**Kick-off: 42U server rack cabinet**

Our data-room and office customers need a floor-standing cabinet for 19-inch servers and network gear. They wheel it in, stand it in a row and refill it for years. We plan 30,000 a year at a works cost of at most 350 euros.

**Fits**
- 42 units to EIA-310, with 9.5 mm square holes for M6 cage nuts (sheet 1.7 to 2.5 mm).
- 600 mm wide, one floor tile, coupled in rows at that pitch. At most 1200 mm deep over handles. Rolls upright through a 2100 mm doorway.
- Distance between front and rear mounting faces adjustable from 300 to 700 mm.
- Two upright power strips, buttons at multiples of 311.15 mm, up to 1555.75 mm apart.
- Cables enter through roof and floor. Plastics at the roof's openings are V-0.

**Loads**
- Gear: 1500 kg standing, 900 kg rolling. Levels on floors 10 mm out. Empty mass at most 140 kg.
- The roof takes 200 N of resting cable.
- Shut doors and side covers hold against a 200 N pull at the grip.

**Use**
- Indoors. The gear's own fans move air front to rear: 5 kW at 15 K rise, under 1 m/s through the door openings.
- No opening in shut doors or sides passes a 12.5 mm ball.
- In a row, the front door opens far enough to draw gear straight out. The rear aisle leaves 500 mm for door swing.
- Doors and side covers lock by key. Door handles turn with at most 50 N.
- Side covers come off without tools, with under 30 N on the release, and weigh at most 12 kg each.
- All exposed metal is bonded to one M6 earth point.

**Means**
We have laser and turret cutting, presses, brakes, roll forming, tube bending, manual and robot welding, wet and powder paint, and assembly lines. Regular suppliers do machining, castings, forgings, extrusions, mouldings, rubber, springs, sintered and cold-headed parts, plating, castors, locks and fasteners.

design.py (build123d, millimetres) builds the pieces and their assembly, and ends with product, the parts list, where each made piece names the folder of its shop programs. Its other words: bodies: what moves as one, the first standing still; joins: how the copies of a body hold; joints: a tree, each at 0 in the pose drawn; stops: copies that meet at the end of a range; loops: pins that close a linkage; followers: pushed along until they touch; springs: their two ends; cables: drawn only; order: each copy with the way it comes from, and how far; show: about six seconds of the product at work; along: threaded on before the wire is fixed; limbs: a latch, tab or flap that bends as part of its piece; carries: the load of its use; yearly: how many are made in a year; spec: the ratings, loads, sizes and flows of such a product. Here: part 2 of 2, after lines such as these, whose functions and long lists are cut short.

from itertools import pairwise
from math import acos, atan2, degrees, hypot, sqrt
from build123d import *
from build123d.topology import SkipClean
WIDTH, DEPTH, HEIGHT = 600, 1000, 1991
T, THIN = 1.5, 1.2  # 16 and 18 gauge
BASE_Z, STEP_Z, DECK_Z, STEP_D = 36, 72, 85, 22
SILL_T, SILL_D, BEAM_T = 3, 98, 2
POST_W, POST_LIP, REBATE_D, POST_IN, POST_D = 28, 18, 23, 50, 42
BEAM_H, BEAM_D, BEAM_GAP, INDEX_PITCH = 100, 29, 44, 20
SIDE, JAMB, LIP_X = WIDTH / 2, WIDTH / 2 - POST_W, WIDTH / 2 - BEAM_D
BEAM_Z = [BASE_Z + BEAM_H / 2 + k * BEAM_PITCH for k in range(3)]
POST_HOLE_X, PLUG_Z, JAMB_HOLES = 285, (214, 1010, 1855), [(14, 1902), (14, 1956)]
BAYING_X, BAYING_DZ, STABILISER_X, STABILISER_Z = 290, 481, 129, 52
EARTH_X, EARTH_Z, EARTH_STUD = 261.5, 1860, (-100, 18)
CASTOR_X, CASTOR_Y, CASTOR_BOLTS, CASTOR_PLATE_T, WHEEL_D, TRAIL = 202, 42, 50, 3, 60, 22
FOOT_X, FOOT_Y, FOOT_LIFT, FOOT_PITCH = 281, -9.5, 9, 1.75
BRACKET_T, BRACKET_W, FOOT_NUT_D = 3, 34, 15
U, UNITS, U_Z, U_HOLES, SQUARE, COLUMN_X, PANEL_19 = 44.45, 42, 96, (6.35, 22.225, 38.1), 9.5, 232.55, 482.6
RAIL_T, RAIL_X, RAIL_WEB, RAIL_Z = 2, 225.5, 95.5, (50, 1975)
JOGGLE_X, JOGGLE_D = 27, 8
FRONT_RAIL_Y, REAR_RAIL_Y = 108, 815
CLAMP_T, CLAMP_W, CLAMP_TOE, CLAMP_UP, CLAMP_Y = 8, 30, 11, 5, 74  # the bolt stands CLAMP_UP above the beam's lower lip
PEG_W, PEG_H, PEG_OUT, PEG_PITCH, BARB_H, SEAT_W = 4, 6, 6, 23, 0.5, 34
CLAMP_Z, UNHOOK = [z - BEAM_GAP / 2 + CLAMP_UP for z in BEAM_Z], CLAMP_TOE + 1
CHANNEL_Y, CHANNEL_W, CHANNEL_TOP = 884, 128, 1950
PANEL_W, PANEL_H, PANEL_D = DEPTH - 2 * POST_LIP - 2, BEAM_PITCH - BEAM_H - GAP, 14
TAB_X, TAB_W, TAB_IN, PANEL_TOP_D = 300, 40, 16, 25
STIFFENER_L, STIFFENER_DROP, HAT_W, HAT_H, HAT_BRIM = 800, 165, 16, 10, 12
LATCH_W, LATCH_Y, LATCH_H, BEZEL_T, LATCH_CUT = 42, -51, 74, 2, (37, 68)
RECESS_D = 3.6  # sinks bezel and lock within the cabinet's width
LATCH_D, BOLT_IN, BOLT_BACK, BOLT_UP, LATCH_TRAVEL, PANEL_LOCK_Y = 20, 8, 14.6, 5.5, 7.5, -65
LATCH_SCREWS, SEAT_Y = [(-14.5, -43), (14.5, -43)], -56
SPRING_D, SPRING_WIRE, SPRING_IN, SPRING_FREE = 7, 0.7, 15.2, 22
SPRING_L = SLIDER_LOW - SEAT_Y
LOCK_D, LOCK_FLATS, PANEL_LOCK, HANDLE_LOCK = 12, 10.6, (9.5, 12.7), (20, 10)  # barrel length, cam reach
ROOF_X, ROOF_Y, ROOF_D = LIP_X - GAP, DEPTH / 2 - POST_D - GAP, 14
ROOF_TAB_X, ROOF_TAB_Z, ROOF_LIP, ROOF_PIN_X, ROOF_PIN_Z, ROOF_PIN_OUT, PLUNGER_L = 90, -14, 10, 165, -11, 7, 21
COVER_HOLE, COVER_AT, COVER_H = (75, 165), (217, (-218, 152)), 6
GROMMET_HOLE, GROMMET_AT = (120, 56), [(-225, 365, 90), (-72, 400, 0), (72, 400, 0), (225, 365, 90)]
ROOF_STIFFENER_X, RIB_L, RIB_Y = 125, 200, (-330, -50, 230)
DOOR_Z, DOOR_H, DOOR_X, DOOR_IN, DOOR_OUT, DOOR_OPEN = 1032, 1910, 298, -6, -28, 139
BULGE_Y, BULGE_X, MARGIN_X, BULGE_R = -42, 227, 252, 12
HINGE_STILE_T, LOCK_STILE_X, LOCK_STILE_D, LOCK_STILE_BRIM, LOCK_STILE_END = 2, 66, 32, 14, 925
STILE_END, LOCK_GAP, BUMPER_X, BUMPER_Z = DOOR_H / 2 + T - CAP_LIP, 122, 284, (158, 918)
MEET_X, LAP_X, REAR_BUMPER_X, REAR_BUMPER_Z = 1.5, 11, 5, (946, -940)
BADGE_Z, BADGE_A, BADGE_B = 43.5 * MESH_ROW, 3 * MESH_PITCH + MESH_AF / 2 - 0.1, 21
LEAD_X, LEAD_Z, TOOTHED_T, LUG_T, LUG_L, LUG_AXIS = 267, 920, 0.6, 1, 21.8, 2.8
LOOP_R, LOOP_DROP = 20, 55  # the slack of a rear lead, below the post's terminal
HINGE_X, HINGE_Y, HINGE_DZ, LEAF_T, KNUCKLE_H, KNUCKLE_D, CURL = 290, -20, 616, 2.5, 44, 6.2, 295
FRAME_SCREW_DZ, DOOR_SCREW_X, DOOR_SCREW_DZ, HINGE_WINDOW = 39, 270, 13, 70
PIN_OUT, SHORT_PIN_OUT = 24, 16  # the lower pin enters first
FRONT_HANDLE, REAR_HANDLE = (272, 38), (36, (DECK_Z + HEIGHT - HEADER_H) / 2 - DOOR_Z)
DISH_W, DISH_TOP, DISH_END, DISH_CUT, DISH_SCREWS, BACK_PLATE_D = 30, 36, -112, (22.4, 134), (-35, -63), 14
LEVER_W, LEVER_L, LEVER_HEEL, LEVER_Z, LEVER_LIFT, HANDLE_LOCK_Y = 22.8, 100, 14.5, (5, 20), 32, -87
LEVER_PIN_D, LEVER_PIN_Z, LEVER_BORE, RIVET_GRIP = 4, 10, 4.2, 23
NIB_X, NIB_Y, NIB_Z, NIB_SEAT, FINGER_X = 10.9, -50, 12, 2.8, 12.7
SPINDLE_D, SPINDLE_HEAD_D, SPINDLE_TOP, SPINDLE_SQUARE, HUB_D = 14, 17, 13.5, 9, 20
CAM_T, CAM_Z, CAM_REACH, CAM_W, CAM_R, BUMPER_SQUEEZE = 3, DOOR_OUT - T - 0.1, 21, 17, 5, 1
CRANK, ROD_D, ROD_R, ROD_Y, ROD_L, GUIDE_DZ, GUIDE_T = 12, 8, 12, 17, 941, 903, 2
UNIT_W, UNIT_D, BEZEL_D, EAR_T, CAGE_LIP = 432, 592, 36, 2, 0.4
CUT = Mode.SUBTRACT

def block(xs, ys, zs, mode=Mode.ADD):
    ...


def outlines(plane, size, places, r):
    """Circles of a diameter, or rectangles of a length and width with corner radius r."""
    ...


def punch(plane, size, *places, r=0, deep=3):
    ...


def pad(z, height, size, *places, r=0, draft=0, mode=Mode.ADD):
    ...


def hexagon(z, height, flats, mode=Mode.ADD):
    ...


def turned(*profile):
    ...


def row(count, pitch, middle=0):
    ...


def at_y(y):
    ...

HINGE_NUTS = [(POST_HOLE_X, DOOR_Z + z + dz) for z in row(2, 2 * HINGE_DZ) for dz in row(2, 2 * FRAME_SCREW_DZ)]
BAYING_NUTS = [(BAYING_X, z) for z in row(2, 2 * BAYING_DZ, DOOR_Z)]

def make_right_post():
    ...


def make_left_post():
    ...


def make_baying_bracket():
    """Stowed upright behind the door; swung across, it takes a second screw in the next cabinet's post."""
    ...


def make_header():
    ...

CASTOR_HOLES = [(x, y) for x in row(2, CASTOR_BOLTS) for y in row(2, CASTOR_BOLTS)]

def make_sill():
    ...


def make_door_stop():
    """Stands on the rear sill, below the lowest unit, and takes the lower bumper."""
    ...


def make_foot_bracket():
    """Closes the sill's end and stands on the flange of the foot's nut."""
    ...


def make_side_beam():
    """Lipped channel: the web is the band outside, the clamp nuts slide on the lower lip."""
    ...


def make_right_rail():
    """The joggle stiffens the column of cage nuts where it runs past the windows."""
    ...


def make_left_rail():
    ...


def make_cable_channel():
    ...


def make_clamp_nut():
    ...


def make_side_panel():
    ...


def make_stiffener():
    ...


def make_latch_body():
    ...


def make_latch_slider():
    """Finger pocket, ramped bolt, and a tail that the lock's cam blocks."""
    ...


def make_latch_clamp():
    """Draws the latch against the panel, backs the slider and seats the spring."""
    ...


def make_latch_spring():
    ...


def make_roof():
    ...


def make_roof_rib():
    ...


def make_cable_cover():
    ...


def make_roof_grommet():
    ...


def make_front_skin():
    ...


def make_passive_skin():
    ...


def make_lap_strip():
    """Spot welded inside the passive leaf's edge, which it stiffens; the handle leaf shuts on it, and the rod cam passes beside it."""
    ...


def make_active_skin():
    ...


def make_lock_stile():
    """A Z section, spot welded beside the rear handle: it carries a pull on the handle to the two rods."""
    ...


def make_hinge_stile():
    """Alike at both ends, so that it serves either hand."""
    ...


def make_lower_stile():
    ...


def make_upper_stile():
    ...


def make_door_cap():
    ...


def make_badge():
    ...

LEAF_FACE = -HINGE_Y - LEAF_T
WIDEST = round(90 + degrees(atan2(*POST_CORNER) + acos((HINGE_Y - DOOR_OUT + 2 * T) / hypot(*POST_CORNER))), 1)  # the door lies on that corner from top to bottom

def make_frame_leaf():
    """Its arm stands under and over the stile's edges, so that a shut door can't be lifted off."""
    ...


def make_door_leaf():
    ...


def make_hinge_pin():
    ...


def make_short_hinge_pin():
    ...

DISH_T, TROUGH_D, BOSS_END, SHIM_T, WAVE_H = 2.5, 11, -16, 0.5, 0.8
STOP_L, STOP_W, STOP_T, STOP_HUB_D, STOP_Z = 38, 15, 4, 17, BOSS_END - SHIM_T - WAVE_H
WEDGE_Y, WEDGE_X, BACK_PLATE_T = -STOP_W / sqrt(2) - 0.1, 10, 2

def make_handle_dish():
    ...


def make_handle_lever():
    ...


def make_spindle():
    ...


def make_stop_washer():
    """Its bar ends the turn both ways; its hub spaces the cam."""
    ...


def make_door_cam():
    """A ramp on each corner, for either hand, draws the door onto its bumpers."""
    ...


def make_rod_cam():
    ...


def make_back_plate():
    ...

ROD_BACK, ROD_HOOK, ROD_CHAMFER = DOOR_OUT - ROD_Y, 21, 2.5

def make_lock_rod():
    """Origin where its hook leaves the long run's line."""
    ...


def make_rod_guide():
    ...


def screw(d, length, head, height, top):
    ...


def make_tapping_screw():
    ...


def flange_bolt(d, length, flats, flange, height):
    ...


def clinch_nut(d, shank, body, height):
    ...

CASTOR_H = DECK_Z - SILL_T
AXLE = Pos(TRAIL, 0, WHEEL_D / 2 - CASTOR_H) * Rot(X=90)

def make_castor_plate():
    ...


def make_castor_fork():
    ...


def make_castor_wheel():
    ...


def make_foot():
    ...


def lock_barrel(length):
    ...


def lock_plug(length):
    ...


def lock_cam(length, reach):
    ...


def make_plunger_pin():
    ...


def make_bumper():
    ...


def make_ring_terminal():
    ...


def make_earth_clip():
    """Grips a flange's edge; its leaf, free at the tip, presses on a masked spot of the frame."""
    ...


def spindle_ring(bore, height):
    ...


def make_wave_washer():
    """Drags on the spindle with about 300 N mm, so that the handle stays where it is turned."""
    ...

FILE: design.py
def make_rivet():
    head = [(0, 2.4), (1.6, 2), (2.9, 1.1), (3.5, 0), (LEVER_PIN_D / 2, 0)]
    return turned(*head, *[(r, -RIVET_GRIP - z) for r, z in reversed(head)])


def make_lock_nut():
    with BuildPart() as nut:
        pad(0, 3, 16)
        pad(0, 1, (16, 2), mode=CUT)  # for a pin spanner
        Hole(LOCK_D / 2)
    return nut.part


def flange_nut(d, flats, flange, height):
    with BuildPart() as nut:
        pad(0, 1.1, flange)
        hexagon(0, height, flats)
        Hole(d / 2)
    return nut.part

def make_cage_nut():
    with BuildPart() as nut:
        pad(-RAIL_T, -5, (12, 12))
        for s in (-1, 1):
            block((s * 4.3, s * 4.7), (-3.5, 3.5), (-RAIL_T, CAGE_LIP))
            block((s * 4.3, s * 5.3), (-3.5, 3.5), (0, CAGE_LIP))
        Hole(3)
    return nut.part


# ---- What the cabinet holds: origin on the rails' face at the foot of its lowest unit

def ears(root, height, holes):
    for s in (-1, 1):
        block((s * root, s * PANEL_19 / 2), (-CAGE_LIP - EAR_T, -CAGE_LIP), (0.4, height - 0.4))
        punch(at_y(0), 6.6, *[(s * COLUMN_X, z) for z in holes])


def power_unit(grille_end):
    x, face = UNIT_W / 2, -BEZEL_D - EAR_T
    with BuildPart() as unit:
        block((-x, x), (face, UNIT_D), (0.4, 2 * U + 0.4))
        fillet(unit.edges().group_by(Axis.Y)[0], 4)
        punch(at_y(face), (grille_end + x - 14, 62), ((grille_end - x + 14) / 2, U), r=3)
        punch(at_y(face), (grille_end + x - 24, 2.5), *[((grille_end - x + 14) / 2, z) for z in row(11, 5, U)], deep=5)
    return unit.part


UPS_HOLES = (U_HOLES[0], U + U_HOLES[2])


def make_ups():
    face = -BEZEL_D - EAR_T
    with BuildPart() as ups:
        add(power_unit(108))
        punch(at_y(face), (68, 66), (162, U), r=4, deep=1.5)
        punch(at_y(face), (56, 28), (162, U + 11), deep=3)  # display
        extrude(outlines(at_y(face + 2), (24, 7), [(x, z) for x in row(2, 30, 162) for z in (19, 29)], 2), 2)  # keys
        ears(UNIT_W / 2, 2 * U, UPS_HOLES)
    return ups.part


def make_shelf():
    """The units' mounting kit."""
    x, end = UNIT_W / 2 + 0.5, REAR_RAIL_Y - FRONT_RAIL_Y + 20
    with BuildPart() as shelf:
        block((-x - 2, x + 2), (-CAGE_LIP - EAR_T, end), (-1.6, U - 0.4))
        block((-x, x), (-10, UNIT_D), (0.4, U), CUT)
        block((-x, x), (UNIT_D + 2, end), (0.4, U), CUT)
        ears(x, U, U_HOLES[1:2])
    return shelf.part


def make_shelf_bearer():
    """Carries the shelf's rear end."""
    with BuildPart() as bearer:
        block((-PANEL_19 / 2, PANEL_19 / 2), (-12, -CAGE_LIP), (-4.6, U - 0.4))
        block((-RAIL_X + 2, RAIL_X - 2), (-12, 0), (-1.6, U), CUT)
        block((-PANEL_19, PANEL_19), (-12, -CAGE_LIP - EAR_T), (-1.6, U), CUT)
        punch(at_y(0), 6.6, *[(x, U_HOLES[1]) for x in row(2, 2 * COLUMN_X)])
    return bearer.part


# ---- Places

OUT, INTO = Plane.XZ.location, Rot(X=-90)  # z toward -y, z toward +y
ENDS = [Pos(), Pos(Y=DEPTH) * Rot(Z=180)]
SIDES = [Pos(SIDE, DEPTH / 2), Pos(-SIDE, DEPTH / 2) * Rot(Z=180)]
CORNERS = [(end, hand) for end in ENDS for hand in (-1, 1)]
CASTORS = [Pos((end * Pos(hand * CASTOR_X, CASTOR_Y, CASTOR_H)).position) for end, hand in CORNERS]
FEET = [end * Pos(hand * FOOT_X, FOOT_Y) for end, hand in CORNERS]
RAIL_ENDS = [Pos(Y=FRONT_RAIL_Y), Pos(Y=REAR_RAIL_Y) * Rot(Z=180)]
CHANNELS = [Pos(LIP_X, CHANNEL_Y), Pos(-LIP_X, CHANNEL_Y) * Rot(Z=180)]
UPRIGHTS = [(end * Pos(hand * LIP_X, CLAMP_Y) * Rot(Z=90 - 90 * hand), RAIL_T) for end in RAIL_ENDS for hand in (-1, 1)] + [(place, T) for place in CHANNELS]
CLAMPS = [(place * Pos(Z=z) * Rot(Z=180) * Plane.YZ.location, t) for place, t in UPRIGHTS for z in CLAMP_Z]
PANELS = [side * Pos(Z=z + BEAM_H / 2 + PANEL_H) * Plane.YZ.location for side in SIDES for z in BEAM_Z[:2]]
LATCHES = [panel * Pos(Z=-RECESS_D) for panel in PANELS]
ROOF = Pos(0, DEPTH / 2, HEIGHT)
PLUNGERS = [ROOF * Pos(x, ROOF_Y - THIN, ROOF_PIN_Z) * OUT for x in row(2, 2 * ROOF_PIN_X)]
CLIPS = [panel * Pos(100, 0, -PANEL_TOP_D) for panel in PANELS] + [ROOF * Rot(Z=turn) * Pos(0, ROOF_X, -ROOF_D) for turn in (90, -90)]
HANDS = (-1, -1, 1)  # front door, passive leaf, handle leaf
SHUT = [end * Pos(Z=DOOR_Z) for end in (ENDS[0], ENDS[1], ENDS[1])]
DOORS = [SHUT[0] * Pos(-HINGE_X, HINGE_Y) * Rot(Z=-DOOR_OPEN) * Pos(HINGE_X, -HINGE_Y), *SHUT[1:]]
FRONT, PASSIVE, ACTIVE = DOORS


def hinges(doors, rise=0, flip=True):
    return [door * Pos(hand * HINGE_X, HINGE_Y, z + rise) * Rot(Y=flip * (90 + 90 * hand)) for door, hand in zip(doors, HANDS) for z in row(2, 2 * HINGE_DZ)]


FRAME_LEAVES, DOOR_LEAVES = hinges(SHUT), hinges(DOORS, KNUCKLE_H)
HANDLES = [door * Pos(x, DOOR_OUT, z) * OUT for door, (x, z) in ((FRONT, FRONT_HANDLE), (ACTIVE, REAR_HANDLE))]
HANDLE_LOCKS = [handle * Pos(0, HANDLE_LOCK_Y, LEVER_Z[1]) for handle in HANDLES]
PANEL_LOCKS = [latch * Pos(0, PANEL_LOCK_Y, BEZEL_T) for latch in LATCHES]
RODS = [HANDLES[1] * Rot(Z=turn) * Pos(CRANK, CRANK, ROD_BACK) * Rot(Z=degrees(atan2(CRANK, GUIDE_DZ - CRANK))) for turn in (0, 180)]
GUIDES = [HANDLES[1] * Rot(Z=turn) * Pos(0, GUIDE_DZ, -THIN) for turn in (0, 180)]
POST_EARTHS = [end * Pos(hand * EARTH_X, REBATE_D, EARTH_Z) * OUT * Rot(Z=-90) for end, hand in CORNERS]
DOOR_EARTHS = [door * Pos(hand * LEAD_X, DOOR_IN, LEAD_Z) * INTO * Rot(Z=90) for door, hand in zip(DOORS, HANDS)]
EARTHS = [place * Pos(Z=TOOTHED_T) for place in DOOR_EARTHS + POST_EARTHS[:1] + POST_EARTHS[2:]]
LEAD_PLUGS = [door * Pos(hand * (LEAD_X - 4), 10, LEAD_Z - 48) * Rot(X=180) for door, hand in zip(DOORS, HANDS)]
SPARE_EARTH = DOOR_EARTHS[0] * Pos(X=2 * LEAD_Z)  # for the front door when it is turned over
BAYING = [end * Pos(-x, 0, z) * OUT for end in ENDS for x, z in BAYING_NUTS]
STUD = ENDS[1] * Pos(*EARTH_STUD, DECK_Z)
SHELVES, UPS = [end * Pos(Z=U_Z) for end in RAIL_ENDS], Pos(0, FRONT_RAIL_Y, U_Z + 2 * U)
CAGES = [place * Pos(x, 0, z) * OUT for place, holes in ((UPS, UPS_HOLES), (SHELVES[0], U_HOLES[1:2]), (SHELVES[1], U_HOLES[1:2])) for x in row(2, 2 * COLUMN_X) for z in holes]
EARTH_NUTS = [place * Pos(Z=-t) * Rot(X=180) for places, t in ((DOOR_EARTHS, HINGE_STILE_T), (POST_EARTHS, T), ([SPARE_EARTH], HINGE_STILE_T)) for place in places]
PINS = hinges(DOORS, 1.5 * KNUCKLE_H, False)

if __name__ == "__main__":
    def copies(piece, places):
        return [place * piece for place in places]

    m5, tapping, m5_nut, m6_nut, stiffener = screw(5, 8, 9.5, 2.75, 5), make_tapping_screw(), clinch_nut(5, 6.4, 8.7, 2), clinch_nut(6, 8.7, 11, 4), make_stiffener()
    assembly = Compound(children=[
        *copies(make_left_post(), [end * Pos(-SIDE, 0) for end in ENDS]),  # Left post
        *copies(make_right_post(), [end * Pos(SIDE, 0) for end in ENDS]),  # Right post
        *copies(make_header(), [end * Pos(Z=HEIGHT) for end in ENDS]),  # Header
        *copies(make_sill(), ENDS),  # Sill
        ENDS[1] * Pos(REAR_BUMPER_X, 0, DECK_Z) * make_door_stop(),  # Door stop-1
        *copies(m6_nut, [end * Pos(hand * STABILISER_X, SILL_T - STEP_D, STABILISER_Z) * INTO for end, hand in CORNERS]),  # Stabiliser nut
        *copies(make_side_beam(), [side * Pos(Z=z) for side in SIDES for z in BEAM_Z]),  # Side beam
        *copies(make_foot_bracket(), [foot * Pos(Y=-FOOT_Y) for foot in FEET]),  # Foot bracket
        *copies(turned((6, -3), (11, -3), (11, 0), (FOOT_NUT_D / 2, 0), (FOOT_NUT_D / 2, 9), (6, 9)), [foot * Pos(Z=BASE_Z) for foot in FEET]),  # Weld nut
        *copies(make_foot(), [foot * Pos(Z=FOOT_LIFT) for foot in FEET]),  # Levelling foot
        *copies(make_castor_plate(), CASTORS),  # Castor plate
        *copies(make_castor_fork(), CASTORS),  # Castor fork
        *copies(make_castor_wheel(), [castor * AXLE for castor in CASTORS]),  # Castor wheel
        *copies(m6_nut, [castor * Pos(x, y, SILL_T) for castor in CASTORS for x, y in CASTOR_HOLES]),  # Castor nut
        *copies(flange_bolt(6, 12, 10, 14.2, 6.6), [castor * Pos(x, y, -CASTOR_PLATE_T) * Rot(X=180) for castor in CASTORS for x, y in CASTOR_HOLES]),  # Castor screw
        *copies(m5_nut, [end * Pos(hand * x, T, z) * INTO for end, hand in CORNERS for x, z in HINGE_NUTS]),  # Hinge nut
        *copies(m5_nut, [end * Pos(hand * x, T, z) * INTO for end, hand in CORNERS for x, z in BAYING_NUTS]),  # Baying nut
        *copies(make_baying_bracket(), BAYING),  # Baying bracket
        *copies(screw(5, 8, 9, 1.5, 8), [place * Pos(Z=T) for place in BAYING]),  # Baying screw
        *copies(turned((0, -9), (4.2, -9), (5.4, -T - 0.3), (5.4, -T), (4.95, -T), (4.95, 0), (6.5, 0), (6.5, 1.2), (0, 1.5)), [end * Pos(hand * POST_HOLE_X, 0, z) * OUT for end, hand in CORNERS for z in PLUG_Z]),  # Hole plug
        *copies(make_left_rail(), [end * Pos(-LIP_X, 0) for end in RAIL_ENDS]),  # Left rail
        *copies(make_right_rail(), [end * Pos(LIP_X, 0) for end in RAIL_ENDS]),  # Right rail
        *copies(make_cable_channel(), CHANNELS),  # Cable channel
        *copies(make_clamp_nut(), [place * Pos(Z=-BEAM_T) for place, _ in CLAMPS]),  # Clamp nut
        *copies(flange_bolt(8, 12, 13, 18, 8.1), [place * Pos(Z=t) for place, t in CLAMPS]),  # Clamp bolt
        *copies(make_side_panel(), PANELS),  # Side panel
        *copies(stiffener, [panel * Pos(0, -STIFFENER_DROP, -THIN) for panel in PANELS]),  # Stiffener
        *copies(make_latch_body(), LATCHES),  # Latch body
        *copies(make_latch_slider(), LATCHES),  # Latch slider
        *copies(make_latch_clamp(), LATCHES),  # Latch clamp

        *copies(make_latch_spring(), [latch * Pos(0, SEAT_Y, -SPRING_IN) * INTO for latch in LATCHES]),  # Latch spring
        *copies(tapping, [latch * Pos(x, y, -LATCH_D - THIN) * Rot(X=180) for latch in LATCHES for x, y in LATCH_SCREWS]),  # Latch screw
        *copies(lock_barrel(PANEL_LOCK[0]), PANEL_LOCKS),  # Panel lock barrel
        *copies(lock_plug(PANEL_LOCK[0]), PANEL_LOCKS),  # Panel lock plug
        *copies(lock_cam(*PANEL_LOCK), [lock * Rot(Z=90) for lock in PANEL_LOCKS]),  # Panel lock cam
        *copies(make_lock_nut(), [lock * Pos(Z=-BEZEL_T - 3) for lock in PANEL_LOCKS] + [lock * Pos(Z=-5.5) for lock in HANDLE_LOCKS]),  # Lock nut
        ROOF * make_roof(),  # Roof-1
        *copies(stiffener, [ROOF * Pos(x, -40, -THIN) * Rot(Z=90) for x in row(2, 2 * ROOF_STIFFENER_X)]),  # Stiffener
        *copies(make_roof_rib(), [ROOF * Pos(0, y, -THIN) for y in RIB_Y]),  # Roof rib
        *copies(make_cable_cover(), [ROOF * Pos(hand * COVER_AT[0], y) * Rot(Z=90 - 90 * hand) for hand in (-1, 1) for y in COVER_AT[1]]),  # Cable cover
        *copies(make_roof_grommet(), [ROOF * Location(place, turn) for *place, turn in GROMMET_AT]),  # Roof grommet
        *copies(turned((3.05, -THIN), (4.75, -THIN), (4.75, 0), (6, 0), (6, PLUNGER_L), (3.05, PLUNGER_L)), PLUNGERS),  # Plunger body
        *copies(make_plunger_pin(), PLUNGERS),  # Plunger pin
        FRONT * make_front_skin(),  # Front skin-1
        PASSIVE * make_passive_skin(),  # Passive skin-1
        PASSIVE * make_lap_strip(),  # Lap strip-1
        ACTIVE * make_active_skin(),  # Active skin-1
        ACTIVE * make_lock_stile(),  # Lock stile-1
        *copies(make_hinge_stile(), [door * Rot(Y=90 + 90 * hand) for door, hand in zip(DOORS, HANDS)]),  # Hinge stile
        FRONT * make_upper_stile(),  # Upper stile-1
        FRONT * Rot(Y=180) * make_lower_stile(),  # Lower stile-1
        *copies(make_door_cap(), [FRONT * Rot(Y=turn) * Pos(Z=DOOR_H / 2) for turn in (0, 180)]),  # Door cap
        FRONT * Pos(0, BULGE_Y, BADGE_Z) * OUT * make_badge(),  # Badge-1
        *copies(make_bumper(), [FRONT * Pos(BUMPER_X, DOOR_IN, s * z) * INTO for s in (1, -1) for z in BUMPER_Z]),  # Bumper
        *copies(turned((0, 0), (6, 0), (4.65, BUMPER_SQUEEZE - DOOR_IN), (0, BUMPER_SQUEEZE - DOOR_IN)), [PASSIVE * Pos(REAR_BUMPER_X, DOOR_IN, z) * INTO for z in REAR_BUMPER_Z]),  # Rear bumper
        *copies(make_frame_leaf(), FRAME_LEAVES),  # Frame leaf
        *copies(make_door_leaf(), DOOR_LEAVES),  # Door leaf
        *copies(make_hinge_pin(), PINS[::2]),  # Hinge pin
        *copies(make_short_hinge_pin(), PINS[1::2]),  # Short hinge pin
        *copies(m5, [leaf * Pos(HINGE_X - POST_HOLE_X, LEAF_FACE, z) * OUT for leaf in FRAME_LEAVES for z in row(2, 2 * FRAME_SCREW_DZ)]),  # Frame leaf screw
        *copies(m5, [leaf * Pos(HINGE_X - DOOR_SCREW_X, DOOR_IN - HINGE_Y, z) * INTO for leaf in DOOR_LEAVES for z in row(2, 2 * DOOR_SCREW_DZ)]),  # Door leaf screw
        *copies(make_handle_dish(), HANDLES),  # Handle dish
        *copies(make_handle_lever(), HANDLES),  # Handle lever
        *copies(make_spindle(), HANDLES),  # Spindle
        *copies(make_rivet(), [handle * Pos(RIVET_GRIP / 2, 0, LEVER_PIN_Z) * Rot(Y=90) for handle in HANDLES]),  # Lever pin
        *copies(make_back_plate(), [handle * Pos(Z=T - t) for handle, t in zip(HANDLES, (T, THIN))]),  # Back plate
        *copies(tapping, [handle * Pos(0, y, T - t - BACK_PLATE_D - BACK_PLATE_T) * Rot(X=180) for handle, t in zip(HANDLES, (T, THIN)) for y in DISH_SCREWS]),  # Handle screw
        *copies(spindle_ring(SPINDLE_D + 0.1, SHIM_T), [handle * Pos(Z=BOSS_END - SHIM_T) for handle in HANDLES]),  # Shim ring
        *copies(make_wave_washer(), [handle * Pos(Z=STOP_Z) for handle in HANDLES]),  # Wave washer
        *copies(make_stop_washer(), HANDLES),  # Stop washer
        HANDLES[0] * Pos(Z=CAM_Z) * make_door_cam(),  # Door cam-1
        HANDLES[1] * Pos(Z=CAM_Z) * make_rod_cam(),  # Rod cam-1
        *copies(flange_bolt(5, 10, 8, 11.8, 5.4), [handle * Pos(Z=CAM_Z - CAM_T) * Rot(X=180) for handle in HANDLES]),  # Cam bolt
        *copies(lock_barrel(HANDLE_LOCK[0]), HANDLE_LOCKS),  # Handle lock barrel
        *copies(lock_plug(HANDLE_LOCK[0]), HANDLE_LOCKS),  # Handle lock plug
        *copies(lock_cam(*HANDLE_LOCK), HANDLE_LOCKS),  # Handle lock cam
        *copies(make_lock_rod(), RODS),  # Lock rod
        *copies(turned((ROD_D / 2 - 0.04, 0.5), (6, 0), (7.75, 0), (7.75, 0.3), (6, 0.3), (ROD_D / 2 - 0.04, 1.3)), [rod * Pos(Z=CAM_Z - ROD_BACK + 0.2) for rod in RODS]),  # Push nut
        *copies(make_rod_guide(), GUIDES),  # Rod guide
        *copies(m5_nut, EARTH_NUTS),  # Earth nut
        *copies(turned((2.65, -TOOTHED_T), (5, -TOOTHED_T), (5, 0), (2.65, 0)), EARTHS),  # Toothed washer
        *copies(make_ring_terminal(), EARTHS),  # Ring terminal
        *copies(m5, [place * Pos(Z=LUG_T) for place in EARTHS]),  # Earth screw
        *copies(turned((0, 0), (2.5, 0), (4.5, 8), (4.5, 26), (2.5, 34), (0, 34)), LEAD_PLUGS),  # Lead plug
        *copies(make_earth_clip(), CLIPS),  # Earth clip
        STUD * Pos(Z=-SILL_T) * turned((0, 0), (3, 0), (3, 11.4), (2.4, 12), (0, 12)),  # Earth stud-1
        STUD * flange_nut(6, 10, 14.2, 6),  # Earth stud nut-1
        SHELVES[0] * make_shelf(),  # Shelf-1
        SHELVES[1] * make_shelf_bearer(),  # Shelf bearer-1
        SHELVES[0] * power_unit(UNIT_W / 2 - 14),  # Battery pack-1
        UPS * make_ups(),  # UPS-1
        *copies(make_cage_nut(), CAGES),  # Cage nut
        *copies(screw(6, 12, 12, 4.6, 7.3), [cage * Pos(Z=CAGE_LIP + EAR_T) for cage in CAGES]),  # Rack screw
    ])


# ---- How it holds together, moves and is assembled

bodies, joins, joints, stops, springs, limbs, followers = {"frame": []}, [], [], [], [], [], []


def each(piece, unit, count):
    """The copies of a piece that belong to one unit, where each unit has count of them."""
    return [f"{piece}-{(unit - 1) * count + k + 1}" for k in range(count)]


def point(place, *p):
    return (place * Pos(*p)).position


def way(place, *v):
    return point(place, *v) - place.position


def join(kind, base, *others):
    joins.extend([other, base, kind] for other in others)


def joint(name, kind, on, moving, place, axis, span=None, ends={}, **more):
    bodies[name] = moving
    joints.append({"name": name, "type": kind, "on": on, "moves": name, "at": place.position, "axis": way(place, *axis), **({"range": span} if span else {}), **more})
    stops.extend({"joint": name, "at": at, "between": pair} for at, pair in ends.items())


def put(names, place=None, *moves, **more):
    """A step of assembly; the moves lead outward from its place, along the axes of place."""
    step, path = {"put": [names] if isinstance(names, str) else names, **more}, [way(place, *move) for move in moves]
    if len(path) == 1:
        return {**step, "from": path[0].normalized(), "travel": path[0].length}
    return {**step, "path": path} if path else step


def group(name, steps, place, *moves, **more):
    return [{"group": name, "steps": steps}, put("@" + name, place, *moves, **more)]


def turn(place, axis, angle):
    return {"at": place.position, "axis": way(place, *axis), "angle": angle}


WORLD, X, Y, Z = Pos(), (1, 0, 0), (0, 1, 0), (0, 0, 1)
POSTS = ["Left post-1", "Right post-1", "Left post-2", "Right post-2"]
RAILS = ["Left rail-1", "Right rail-1", "Left rail-2", "Right rail-2", "Cable channel-1", "Cable channel-2"]
SKINS = ["Front skin-1", "Passive skin-1", "Active skin-1"]


def end_frame(e):
    """MIG welded in a fixture, with its nuts already pressed or projection welded in."""
    end, sill, header = ENDS[e - 1], f"Sill-{e}", f"Header-{e}"
    join("press", sill, *each("Castor nut", e, 8), *each("Stabiliser nut", e, 2))
    steps = [put(sill), put(each("Castor nut", e, 8), end, (0, 0, 10)), put(each("Stabiliser nut", e, 2), end, (0, 10, 0), (0, 0, -30))]
    steps += [put("Earth stud-1", end, (0, 0, -20)), put("Door stop-1", end, (0, 0, 20))] * (e == 2)
    for n, hand in ((2 * e - 1, -1), (2 * e, 1)):
        post, bracket, beams = POSTS[n - 1], f"Foot bracket-{n}", each("Side beam", 1 + (n in (1, 4)), 3)
        nuts = [f"Earth nut-{n + 3}", *each("Hinge nut", n, 4), *each("Baying nut", n, 2)]
        join("press", post, *nuts)
        join("weld", bracket, f"Weld nut-{n}")
        join("weld", sill, bracket, beams[0])
        join("weld", post, sill, header, *beams)
        steps += group(f"bracket {n}", [put(bracket), put(f"Weld nut-{n}", end, (0, 0, -20))], end, (0, 0, -60))
        steps += group(f"post {n}", [put(post), put(nuts, end, (0, 50, 0))], end, (0, 0, 70))
    return steps + [put(header, end, (0, 0, 40))]


def corner(n):
    end, castor, plate = CORNERS[n - 1][0], CASTORS[n - 1], f"Castor plate-{n}"
    join("snap", POSTS[n - 1], *each("Hole plug", n, 3))
    joint(f"swivel {n}", "hinge", "frame", [f"Castor fork-{n}"], castor, Z)
    joint(f"wheel {n}", "hinge", f"swivel {n}", [f"Castor wheel-{n}"], castor * AXLE, Z)
    joint(f"foot {n}", "screw", "frame", [f"Levelling foot-{n}"], FEET[n - 1], Z, [round(360 * z / FOOT_PITCH) for z in (-34.5, 2)], pitch=FOOT_PITCH, comes_out=True)  # it jacks the cabinet up
    return [put([plate, f"Castor fork-{n}", f"Castor wheel-{n}"], WORLD, (0, 0, -60)), put(each("Castor screw", n, 4), WORLD, (0, 0, -100)),
            put(f"Levelling foot-{n}", WORLD, (0, 0, -40)), put(each("Hole plug", n, 3), end, (0, -10, 0))]


def baying():
    return [put(each(piece, e, 2), end, (0, -20, 0)) for e, end in enumerate(ENDS, 1) for piece in ("Baying bracket", "Baying screw")]


def upright(n):
    """Its clamps are started by hand; it is hooked over the three lips, and they are tightened."""
    clamp = CLAMPS[3 * n - 3][0]
    steps = [put(RAILS[n - 1]), put(each("Clamp bolt", n, 3), clamp, (0, 0, 20)), put(each("Clamp nut", n, 3), clamp, (0, 0, -20))]
    return group(f"upright {n}", steps, WORLD, (0, 0, UNHOOK), way(clamp, 0, 0, 60), (0, 40 if n < 3 else -40, 0))


def clamped(n):
    return [RAILS[n - 1], *each("Clamp nut", n, 3), *each("Clamp bolt", n, 3)]


def lock(kind, n, nut, place, on):
    barrel, plug, cam = (f"{kind} lock {part}-{n}" for part in ("barrel", "plug", "cam"))
    joint(f"{kind.lower()} key {n}", "hinge", on, [plug, cam], place, Z, [0, 90])
    return [put([barrel, plug], place, (0, 0, 30)), put(f"Lock nut-{nut}", place, (0, 0, -30))], put(cam, place, (0, 0, -60))


def side_panel(n):
    place, name = LATCHES[n - 1], f"panel {n}"
    panel, rib, clip, body, slider, clamp, spring = (f"{piece}-{n}" for piece in ("Side panel", "Stiffener", "Earth clip", "Latch body", "Latch slider", "Latch clamp", "Latch spring"))
    beam, foot, free = n + (n > 2), PANELS[n - 1] * Pos(0, -PANEL_H, -2 * THIN), {f"panel key {n}": 90}
    join("weld", panel, rib)  # spot welds
    join("clamp", panel, clip)
    joint(name, "hinge", "frame", [panel, rib, clip, body, clamp, spring, f"Panel lock barrel-{n}", f"Lock nut-{n}", *each("Latch screw", n, 2)], foot, X, [0, 10],
          after={**free, f"latch {n}": LATCH_TRAVEL}, lifts_off=True, holds_by=[slider, f"Side beam-{beam + 1}"])
    joint(f"latch {n}", "slide", name, [slider], place, (0, -1, 0), [0, LATCH_TRAVEL], {0: [slider, body], LATCH_TRAVEL: [slider, body]}, after=free)
    springs.append({"copy": spring, "from": [name, point(place, 0, SEAT_Y, -SPRING_IN)], "to": [f"latch {n}", point(place, 0, SEAT_Y + SPRING_L, -SPRING_IN)]})
    cylinder, cam = lock("Panel", n, n, PANEL_LOCKS[n - 1], name)
    inside = (0, 0, -30)
    hang = group(name, [put(panel), put(rib, place, inside), put(clip, place, inside), put(body, place, (0, 0, 30)), *cylinder], place, (0, 20, 0), (0, 0, 60), turn=turn(foot, X, 10))
    return hang + [put(slider, place, (0, 0.3 - LATCH_TRAVEL, 0), (0, 0, -40)), cam, put(spring, place, (0, -6, 0), inside), put(clamp, place, inside), put(each("Latch screw", n, 2), place, inside)]


def roof():
    ribs, trims = ["Stiffener-5", "Stiffener-6", *each("Roof rib", 1, 3)], each("Cable cover", 1, 4) + each("Roof grommet", 1, 4)
    heel, tilt, clips = Pos(0, POST_D - T, HEIGHT + ROOF_TAB_Z), 8, each("Earth clip", 3, 2)
    join("weld", "Roof-1", *ribs)  # spot welds
    join("snap", "Roof-1", *trims)
    join("press", "Roof-1", *each("Plunger body", 1, 2))
    join("clamp", "Roof-1", *clips)
    # Tilted up on its tabs, it is drawn out of them
    joint("roof", "hinge", "frame", ["Roof-1", *ribs, *trims, *clips, *each("Plunger body", 1, 2)], heel, X, [0, tilt], after={"roof pin 1": ROOF_PIN_OUT, "roof pin 2": ROOF_PIN_OUT},
          holds_by=["Plunger pin-1", "Header-2"])
    for n in (1, 2):
        joint(f"roof pin {n}", "slide", "roof", [f"Plunger pin-{n}"], PLUNGERS[n - 1], Z, [0, ROOF_PIN_OUT])
    lay = group("roof", [put("Roof-1"), put(ribs, WORLD, (0, 0, -30)), put(clips, WORLD, (0, 0, -30)), put(trims, WORLD, (0, 0, 20))], heel * Rot(X=tilt - 2), (0, 15, 0), (0, 0, 80), turn=turn(heel, X, tilt - 2))
    return lay + [put([f"Plunger body-{n}", f"Plunger pin-{n}"], WORLD, (0, -40, 0), (0, 0, -80)) for n in (1, 2)]


def handle(n, door, cam):
    """Returns the copies that are fast to the door, the steps that fit the handle, and the moves that free the door."""
    place, lever, spindle, dish, washer = HANDLES[n - 1], f"Handle lever-{n}", f"Spindle-{n}", f"Handle dish-{n}", f"Stop washer-{n}"
    shim, wave, free = f"Shim ring-{n}", f"Wave washer-{n}", {f"lever {n}": LEVER_LIFT}
    join("press", spindle, f"Lever pin-{n}")  # a rivet, spun over with end play: it can't be driven out to get round the lock
    joint(f"handle {n}", "hinge", door, [spindle, f"Lever pin-{n}", wave, washer, cam, f"Cam bolt-{n}"], place, (0, 0, -1), [0, 90], {0: [washer, dish], 90: [washer, dish]}, after=free, holds_by=[wave, shim])
    joint(f"lever {n}", "hinge", f"handle {n}", [lever, f"Handle lock barrel-{n}", f"Lock nut-{n + 4}"], place * Pos(Z=LEVER_PIN_Z), (-1, 0, 0), [0, LEVER_LIFT],
          {0: [lever, dish], LEVER_LIFT: [lever, dish]}, after={f"handle key {n}": 90}, holds_by=[f"Handle lock cam-{n}", dish])
    for side, s in (("left", -1), ("right", 1)):
        finger, (x0, x1) = f"{side} finger {n}", sorted((s * (NIB_X - 0.5), s * DISH_W / 2))
        limbs.append({"name": finger, "of": dish, "box": [(x0, NIB_Y - 4, DISH_T + 0.5), (x1, NIB_Y + 4, NIB_Z + 4)], "at": point(place, s * FINGER_X, NIB_Y, DISH_T), "axis": way(place, 0, s, 0), "range": [0, 4]})
        followers.append({"joint": finger, "between": [finger, lever], "toward": -1})
    cylinder, lock_cam = lock("Handle", n, n + 4, HANDLE_LOCKS[n - 1], f"lever {n}")
    inside = (0, 0, -40)
    steps = [put(dish, place, (0, 0, 40)), put(f"Back plate-{n}", place, inside), put(each("Handle screw", n, 2), place, inside),
             *group(f"lever {n}", [put(lever), *cylinder, put(spindle, place, (0, 0, -20)), put(f"Lever pin-{n}", place, (30, 0, 0))], place, (0, 0, 50)),
             lock_cam, *[put(piece, place, inside) for piece in (shim, wave, washer, cam, f"Cam bolt-{n}")]]
    return [dish, shim, f"Back plate-{n}", *each("Handle screw", n, 2)], steps, {**free, f"handle {n}": 90}


def earth_point(n):
    return [f"{piece}-{n}" for piece in ("Toothed washer", "Ring terminal", "Earth screw")]

def door(n, name, welded, fast, steps, span, shut, **more):
    """Stiles and caps are tack welded to the skin; the finished door is held open and drops onto its frame leaves."""
    place, hand, skin, stile, earths = DOORS[n - 1], HANDS[n - 1], SKINS[n - 1], f"Hinge stile-{n}", [f"Earth nut-{n}"] + ["Earth nut-8"] * (n == 1)
    pivot = place * Pos(hand * HINGE_X, HINGE_Y)
    leaves, pins, screws, lead = each("Door leaf", n, 2), [f"Hinge pin-{n}", f"Short hinge pin-{n}"], each("Door leaf screw", n, 4), earth_point(n)
    join("weld", skin, stile, *[step["put"][0] for step in welded])
    join("press", stile, *earths)
    joint(name, "hinge", "frame", [skin, stile, *earths, *leaves, *pins, *screws, *lead, f"Lead plug-{n}", *[step["put"][0] for step in welded], *fast], pivot,
          (0, 0, hand), span, {span[0]: shut, span[1]: [skin, POSTS[0 if n == 1 else n]]}, lifts_off=True, **more)
    inside = (0, 30, 0)
    build = [put(skin), *group(f"stile {n}", [put(stile), put(earths, place, (0, -30, 0))], place, inside), *welded]
    for leaf, pin in zip(leaves, pins):
        join("press", leaf, pin)
        build += group(leaf.lower(), [put(leaf), put(pin, WORLD, (0, 0, 80))], place, (hand * 50, 0, 0))
    build += [put(screws, place, inside), *[put(piece, place, inside) for piece in (*lead, f"Lead plug-{n}")], *steps]
    away, swing = ((60, 0, 0), {}) if n == 1 else ((0, -80, 0), {"turn": turn(pivot, (0, 0, hand), 90)})
    on_post = [each("Frame leaf", n, 2), each("Frame leaf screw", n, 4), *earth_point(n + 3)]
    return [put(pieces, SHUT[n - 1], (0, -60, 0)) for pieces in on_post] + group(name, build, place, (0, 0, PIN_OUT + 2), away, **swing)


def front_door():
    fast, steps, free = handle(1, "front door", "Door cam-1")
    join("snap", "Front skin-1", "Badge-1")
    join("snap", "Upper stile-1", *each("Bumper", 1, 2))
    join("snap", "Lower stile-1", *each("Bumper", 2, 2))
    welded = [put("Upper stile-1", FRONT, (0, 30, 0)), put("Lower stile-1", FRONT, (0, 30, 0)), put("Door cap-1", FRONT, (0, 0, 30)), put("Door cap-2", FRONT, (0, 0, -30))]
    steps += [put("Badge-1", FRONT, (0, -20, 0)), put(each("Bumper", 1, 4), FRONT, (0, 20, 0))]
    return door(1, "front door", welded, [*fast, "Badge-1", *each("Bumper", 1, 4)], steps, [-DOOR_OPEN, WIDEST - DOOR_OPEN], ["Bumper-1", "Right post-1"], after=free, holds_by="hand")


def rear_doors():
    fast, steps, free = handle(2, "handle leaf", "Rod cam-1")
    bumpers, span, meeting = each("Rear bumper", 1, 2), [0, WIDEST], ["Active skin-1", "Lap strip-1"]
    join("glue", "Lap strip-1", *bumpers)
    order = door(2, "passive leaf", [put("Lap strip-1", PASSIVE, (0, 30, 0))], bumpers, [put(bumpers, PASSIVE, (0, 20, 0))], span, [bumpers[0], "Header-2"], after={**free, "handle leaf": 90}, holds_by=meeting)
    order += door(3, "handle leaf", [put(piece, ACTIVE, (0, 40, 0)) for piece in ("Lock stile-1", "Rod guide-1", "Rod guide-2")], fast, steps, span, meeting, after=free, holds_by=["Lock rod-1", "Header-2"])
    for n, (rod, guide) in enumerate(zip(RODS, GUIDES), 1):
        join("press", f"Lock rod-{n}", f"Push nut-{n}")
        joint(f"rod {n}", "hinge", "handle 2", [f"Lock rod-{n}", f"Push nut-{n}"], rod, Z)
        order += [put(f"Lock rod-{n}", rod, (0, -60, 0), (0, 0, -40), turn=turn(guide * Pos(0, 18, ROD_BACK + THIN), X, 0.6)), put(f"Push nut-{n}", rod, (0, 0, 5), (0, 30, 0))]
    return order


def load():
    """Unloaded and with their clamps slack, the rails slide along the beams; web to web they give a depth of 191."""
    for n, rail in enumerate([RAILS[0], RAILS[0], RAILS[1], RAILS[1], *RAILS[:4]], 1):
        join("snap", rail, f"Cage nut-{n}")
    ahead, behind = SILL_D + SEAT_W / 2 - CLAMP_Y - FRONT_RAIL_Y, CHANNEL_Y - CHANNEL_W / 2 + JOGGLE_D - REAR_RAIL_Y
    between, meet = REAR_RAIL_Y - FRONT_RAIL_Y - 2 * RAIL_WEB, ["Left rail-2", "Right rail-1"]
    undone = {f"rack screw {n}": 3600 for n in range(1, 7)}
    unloaded = {**undone, "ups": 780, "battery": 780, "shelf": 780}
    joint("front rails", "slide", "frame", [*clamped(1), *clamped(2), *each("Cage nut", 1, 6)], RAIL_ENDS[0], Y, [ahead, between], {ahead: ["Right rail-1", "Sill-1"], between: meet},
          after=unloaded, holds_by=["Clamp nut-4", "Side beam-1"])
    # The cable channels slide and unhook too; hung between the rails, they let these run on to the sill, a depth of 918
    joint("rear rails", "slide", "frame", [*clamped(3), *clamped(4), *each("Cage nut", 4, 2), *each("Rack screw", 4, 2), "Shelf bearer-1"], RAIL_ENDS[0], Y, [-between, behind],
          {-between: meet, behind: ["Left rail-2", "Cable channel-1"]}, holds_by=["Clamp nut-7", "Side beam-1"])
    for n in range(1, 7):
        joint(f"rack screw {n}", "screw", "front rails", [f"Rack screw-{n}"], CAGES[n - 1], Z, [0, 3600], pitch=1, comes_out=True)
    for name, unit, after in (("shelf", "Shelf-1", {**undone, "ups": 780, "battery": 780}), ("battery", "Battery pack-1", {}), ("ups", "UPS-1", undone)):
        joint(name, "slide", "front rails", [unit], UPS, (0, -1, 0), [0, unloaded[name]], after=after, comes_out=True)
    front, rear = (0, -1000, 0), (0, 30, 0)
    return [put(each("Cage nut", 1, 6), WORLD, rear), put(each("Cage nut", 4, 2), WORLD, (0, -30, 0)), put("Shelf bearer-1", WORLD, (0, 8, 0), (0, 0, 100)), put(each("Rack screw", 4, 2), WORLD, rear),
            put("Shelf-1", WORLD, front), put(each("Rack screw", 3, 2), WORLD, (0, -30, 0)), put("Battery pack-1", WORLD, front), put("UPS-1", WORLD, front), put(each("Rack screw", 1, 4), WORLD, (0, -30, 0))]


join("press", "Sill-2", "Earth stud-1")
join("weld", "Sill-2", "Door stop-1")  # spot welds
order = [*end_frame(1), *[put(each("Side beam", s, 3), SIDES[s - 1], (60, 0, 0)) for s in (1, 2)], *group("rear frame", end_frame(2), WORLD, (0, 150, 0)),
         put("Earth stud nut-1", WORLD, (0, 0, 20)), *baying(),
         *[step for fit, count in ((corner, 4), (upright, 6), (side_panel, 4)) for n in range(count, 0, -1) for step in fit(n)], *roof(), *front_door(), *rear_doors(), *load()]

BLACK, PLASTIC, ZINC = "#2b2c2b paint", "#242525 plastic", "zinc steel"


def made(material, finish, *names, **more):
    return {name: {"folder": name.lower().replace(" ", "_"), "material": material, "finish": finish, **more} for name in names}


def bought(what, *names, **more):
    return {name: {"bought": what, **more} for name in names}


def thread(male, d, pitch, start, end):
    return [{"male": male, "d": d, "pitch": pitch, "from": [0, 0, start], "to": [0, 0, end]}]


def cam_lock(kind, length, reach):
    what, metal = f"cam lock 12 x {length}, cam {reach}, keyed alike", {"material": "zinc", "finish": "dark grey paint"}
    return {**bought(what, f"{kind} lock barrel", threads=thread(True, LOCK_D, 1, 0, -length), **metal), **bought(what, f"{kind} lock plug", f"{kind} lock cam", **metal)}


def lead(n, name):
    """From the door's terminal through the plug to the post's; behind a shut door its slack hangs in a loop."""
    door_end, plug, post_end = EARTHS[n], LEAD_PLUGS[n], EARTHS[n + 3]
    on_door = [[name, point(door_end, LUG_L, 0, LUG_AXIS), way(door_end, *X)], [name, plug.position, way(plug, *Z)], [name, point(plug, 0, 0, 34), way(plug, *Z)]]
    inward, bight = -HANDS[n] * LOOP_R, [["frame", point(post_end, 50, 0, REBATE_D), way(post_end, 0, 0, -1)]]
    loop = [["frame", point(post_end, LOOP_DROP - LOOP_R, 2 * inward, LUG_AXIS), way(post_end, *X)], ["frame", point(post_end, LOOP_DROP, inward, LUG_AXIS), way(post_end, 0, HANDS[n], 0)]]
    return {"d": 3.6, "finish": "green plastic", "through": [*on_door, *(loop if n else bight), ["frame", point(post_end, LUG_L, 0, LUG_AXIS), way(post_end, -1, 0, 0)]]}


STEEL = {"material": "steel", "finish": ZINC}
product = {
    "name": "42U server rack cabinet",
    "yearly": 30000,
    "pieces": {
        **made("mild steel S235", BLACK, "Left post", "Right post", "Header", "Door stop", "Baying bracket"),
        **made("structural steel S355", BLACK, "Sill", "Side beam", "Foot bracket", "Left rail", "Right rail", "Hinge stile", "Frame leaf", "Door leaf"),
        **made("steel DC01", BLACK, "Cable channel", "Side panel", "Stiffener", "Latch clamp", "Roof", "Roof rib", "Front skin", "Passive skin", "Active skin",
               "Upper stile", "Lower stile", "Lock stile", "Lap strip", "Door cap", "Rod guide"),
        **made("structural steel S355", ZINC, "Back plate", "Door cam", "Rod cam"),
        **made("sintered steel", ZINC, "Clamp nut", "Stop washer"),
        **made("cold-heading steel C10C", ZINC, "Hinge pin", "Short hinge pin", "Spindle"),
        **made("mild steel S235", ZINC, "Lock rod"),
        **made("stainless steel 304", "stainless steel", "Latch spring"),
        **made("zinc", BLACK, "Handle lever"),
        **made("PA6-GF30", PLASTIC, "Handle dish"),
        **made("acetal (POM)", PLASTIC, "Latch slider"),
        **made("PC-ABS V0", PLASTIC, "Latch body", "Cable cover", "Roof grommet", "Badge"),
        **bought("heavy swivel castor, plate 66 x 66, nylon wheel 60 x 28, 450 kg", "Castor plate", "Castor fork", **STEEL),
        **bought("heavy swivel castor, plate 66 x 66, nylon wheel 60 x 28, 450 kg", "Castor wheel", material="PA6", finish="light grey plastic"),
        **bought("steel levelling foot M12 x 38, base 28, hexagon socket 5 in the stem, 900 kg", "Levelling foot", material="steel", finish="blackened steel", threads=thread(True, 12, FOOT_PITCH, 20, 58)),
        **bought("weld tee nut M12, flange 22 x 3, barrel 15 x 9", "Weld nut", material="steel", finish=BLACK, threads=thread(False, 12, FOOT_PITCH, -3, 9)),
        **bought("CLINCH M6", "Castor nut", "Stabiliser nut", finish=BLACK),
        **bought("CLINCH M5", "Hinge nut", "Baying nut", "Earth nut"),
        **bought("low head screw M5 x 8, head 9 x 1.5", "Baying screw", material="steel", finish="blackened steel", threads=thread(True, 5, 0.8, 0, -8)),
        **bought("STUD M6x12", "Earth stud"),
        **bought("serrated flange nut M6, class 8, zinc plated, DIN 6923", "Earth stud nut", threads=thread(False, 6, 1, 0, 6), **STEEL),  # takes the building's earth lug
        **bought("ISO7045 M6x12", "Rack screw"),
        **bought("ISO7380 M5x8", "Frame leaf screw", "Door leaf screw", finish="blackened steel"),  # with a locking patch
        **bought("ISO7380 M5x8", "Earth screw"),
        **bought("toothed lock washer M5, DIN 6798 A, 5.3 x 10 x 0.6", "Toothed washer", material="spring steel", finish=ZINC),
        **bought("push-on earthing clip for sheet of 1.2, leaf 10 x 10 x 0.3, 2.8 high when free", "Earth clip", material="stainless spring steel 301", finish="stainless steel", flexible=True),
        **bought("serrated flange bolt M6 x 12, class 8.8, DIN 6921", "Castor screw", threads=thread(True, 6, 1, -2, -12), **STEEL),
        **bought("TAPPING 3.5x13", "Latch screw", "Handle screw"),
        **bought("serrated flange bolt M8 x 12, class 8.8, DIN 6921", "Clamp bolt", material="steel, class 8.8", finish="blackened steel", threads=thread(True, 8, 1.25, -1.5, -12)),
        **bought("serrated flange bolt M5 x 10, class 8.8, DIN 6921", "Cam bolt", threads=thread(True, 5, 0.8, -1.6, -10), **STEEL),
        **bought("slotted round panel nut M12x1, 16 wide, 3 thick, brass", "Lock nut", material="brass", finish="nickel", threads=thread(False, LOCK_D, 1, 0, 3)),
        **cam_lock("Panel", *PANEL_LOCK),
        **cam_lock("Handle", *HANDLE_LOCK),
        **bought("RIVET 4x23", "Lever pin", finish="blackened steel"),
        **bought("shim ring 14 x 20 x 0.5, steel, DIN 988", "Shim ring", material="steel", finish="steel"),
        **bought("wave spring washer 14.5 x 20 x 0.4, 1.3 high when free, 105 N at 0.8", "Wave washer", material="spring steel", finish="steel", flexible=True),
        **bought("push-on retaining washer for an 8 mm shaft", "Push nut", material="spring steel", finish=ZINC, flexible=True),
        **bought("self-clinching spring-loaded plunger, pin 6, travel 7, 5 to 14 N", "Plunger body", "Plunger pin", **STEEL),
        **bought("snap-in plug for a 10 mm hole, flat head 13", "Hole plug", material="PA6", finish=PLASTIC),
        **bought("push-in hollow rubber bumper 16 x 16 x 7, 20 N/mm", "Bumper", material="rubber", finish="black rubber"),
        **bought("stick-on rubber bumper 12 x 7", "Rear bumper", material="rubber", finish="black rubber"),
        **bought("insulated ring lug for an M5 screw, crimped on a 4 mm2 bonding lead", "Ring terminal", material="copper, tinned", finish="yellow plastic"),
        **bought("insulated quick-disconnect for a bonding lead, mated pair", "Lead plug", material="PA6", finish="white plastic"),
        **bought("cage nut M6, for 9.5 square holes in sheet of 1.7 to 2.5", "Cage nut", threads=thread(False, 6, 1, -RAIL_T, -RAIL_T - 5), **STEEL),
        **bought("fixed shelf, 19 inch, 100 kg", "Shelf", material="steel", finish=BLACK, prop=True),
        **bought("rear bearer for a shelf, 19 inch", "Shelf bearer", material="steel", finish=BLACK, prop=True),
        **bought("2U battery pack, 19 inch", "Battery pack", material="steel", finish="#30333a paint", grams=22000, prop=True),
        **bought("2U uninterruptible supply, 19 inch", "UPS", material="steel", finish="#30333a paint", grams=25000, prop=True),
    },
    "bodies": bodies,
    "joins": joins,
    "joints": joints,
    "stops": stops,
    "loops": [{"between": [f"rod {n}", "handle leaf"], "type": "slot", "at": point(guide, 0, 0, ROD_BACK + THIN), "axis": way(rod, *Z), "along": way(rod, *Y)} for n, (rod, guide) in enumerate(zip(RODS, GUIDES), 1)],
    "springs": springs,
    "limbs": limbs,
    "followers": followers,
    "cables": [lead(n, name) for n, name in enumerate(("front door", "passive leaf", "handle leaf"))],
    "order": order,
    "show": [{"move": {"handle key 1": 90, "handle key 2": 90, "panel key 2": 90}, "seconds": 0.4},
             {"move": {"lever 1": LEVER_LIFT, "lever 2": LEVER_LIFT, "latch 2": LATCH_TRAVEL}, "seconds": 0.4},
             {"move": {"handle 1": 90, "handle 2": 90, "panel 2": 10}, "seconds": 0.7},
             {"move": {"handle leaf": 120, "rear rails": -300}, "seconds": 1},
             {"move": {"passive leaf": 120, "panel 2": 0, "rear rails": 0}, "seconds": 1},
             {"move": {"front door": -DOOR_OPEN, "latch 2": 0}, "seconds": 1.6},
             {"move": {"handle 1": 0}, "seconds": 0.6},
             {"move": {"lever 1": 0}, "seconds": 0.3}],
    "carries": [{"on": RAILS[:4], "newtons": 16700}],
    "spec": {"size": [None, None, HEIGHT], "grams": 125000, "rated_kg": 1700, "ip": 20, "mates": [["Left rail-1", "rack 19 posts"]], "air": {"in": [0, -1, 0], "watts": 5000, "rise": 15}},
}
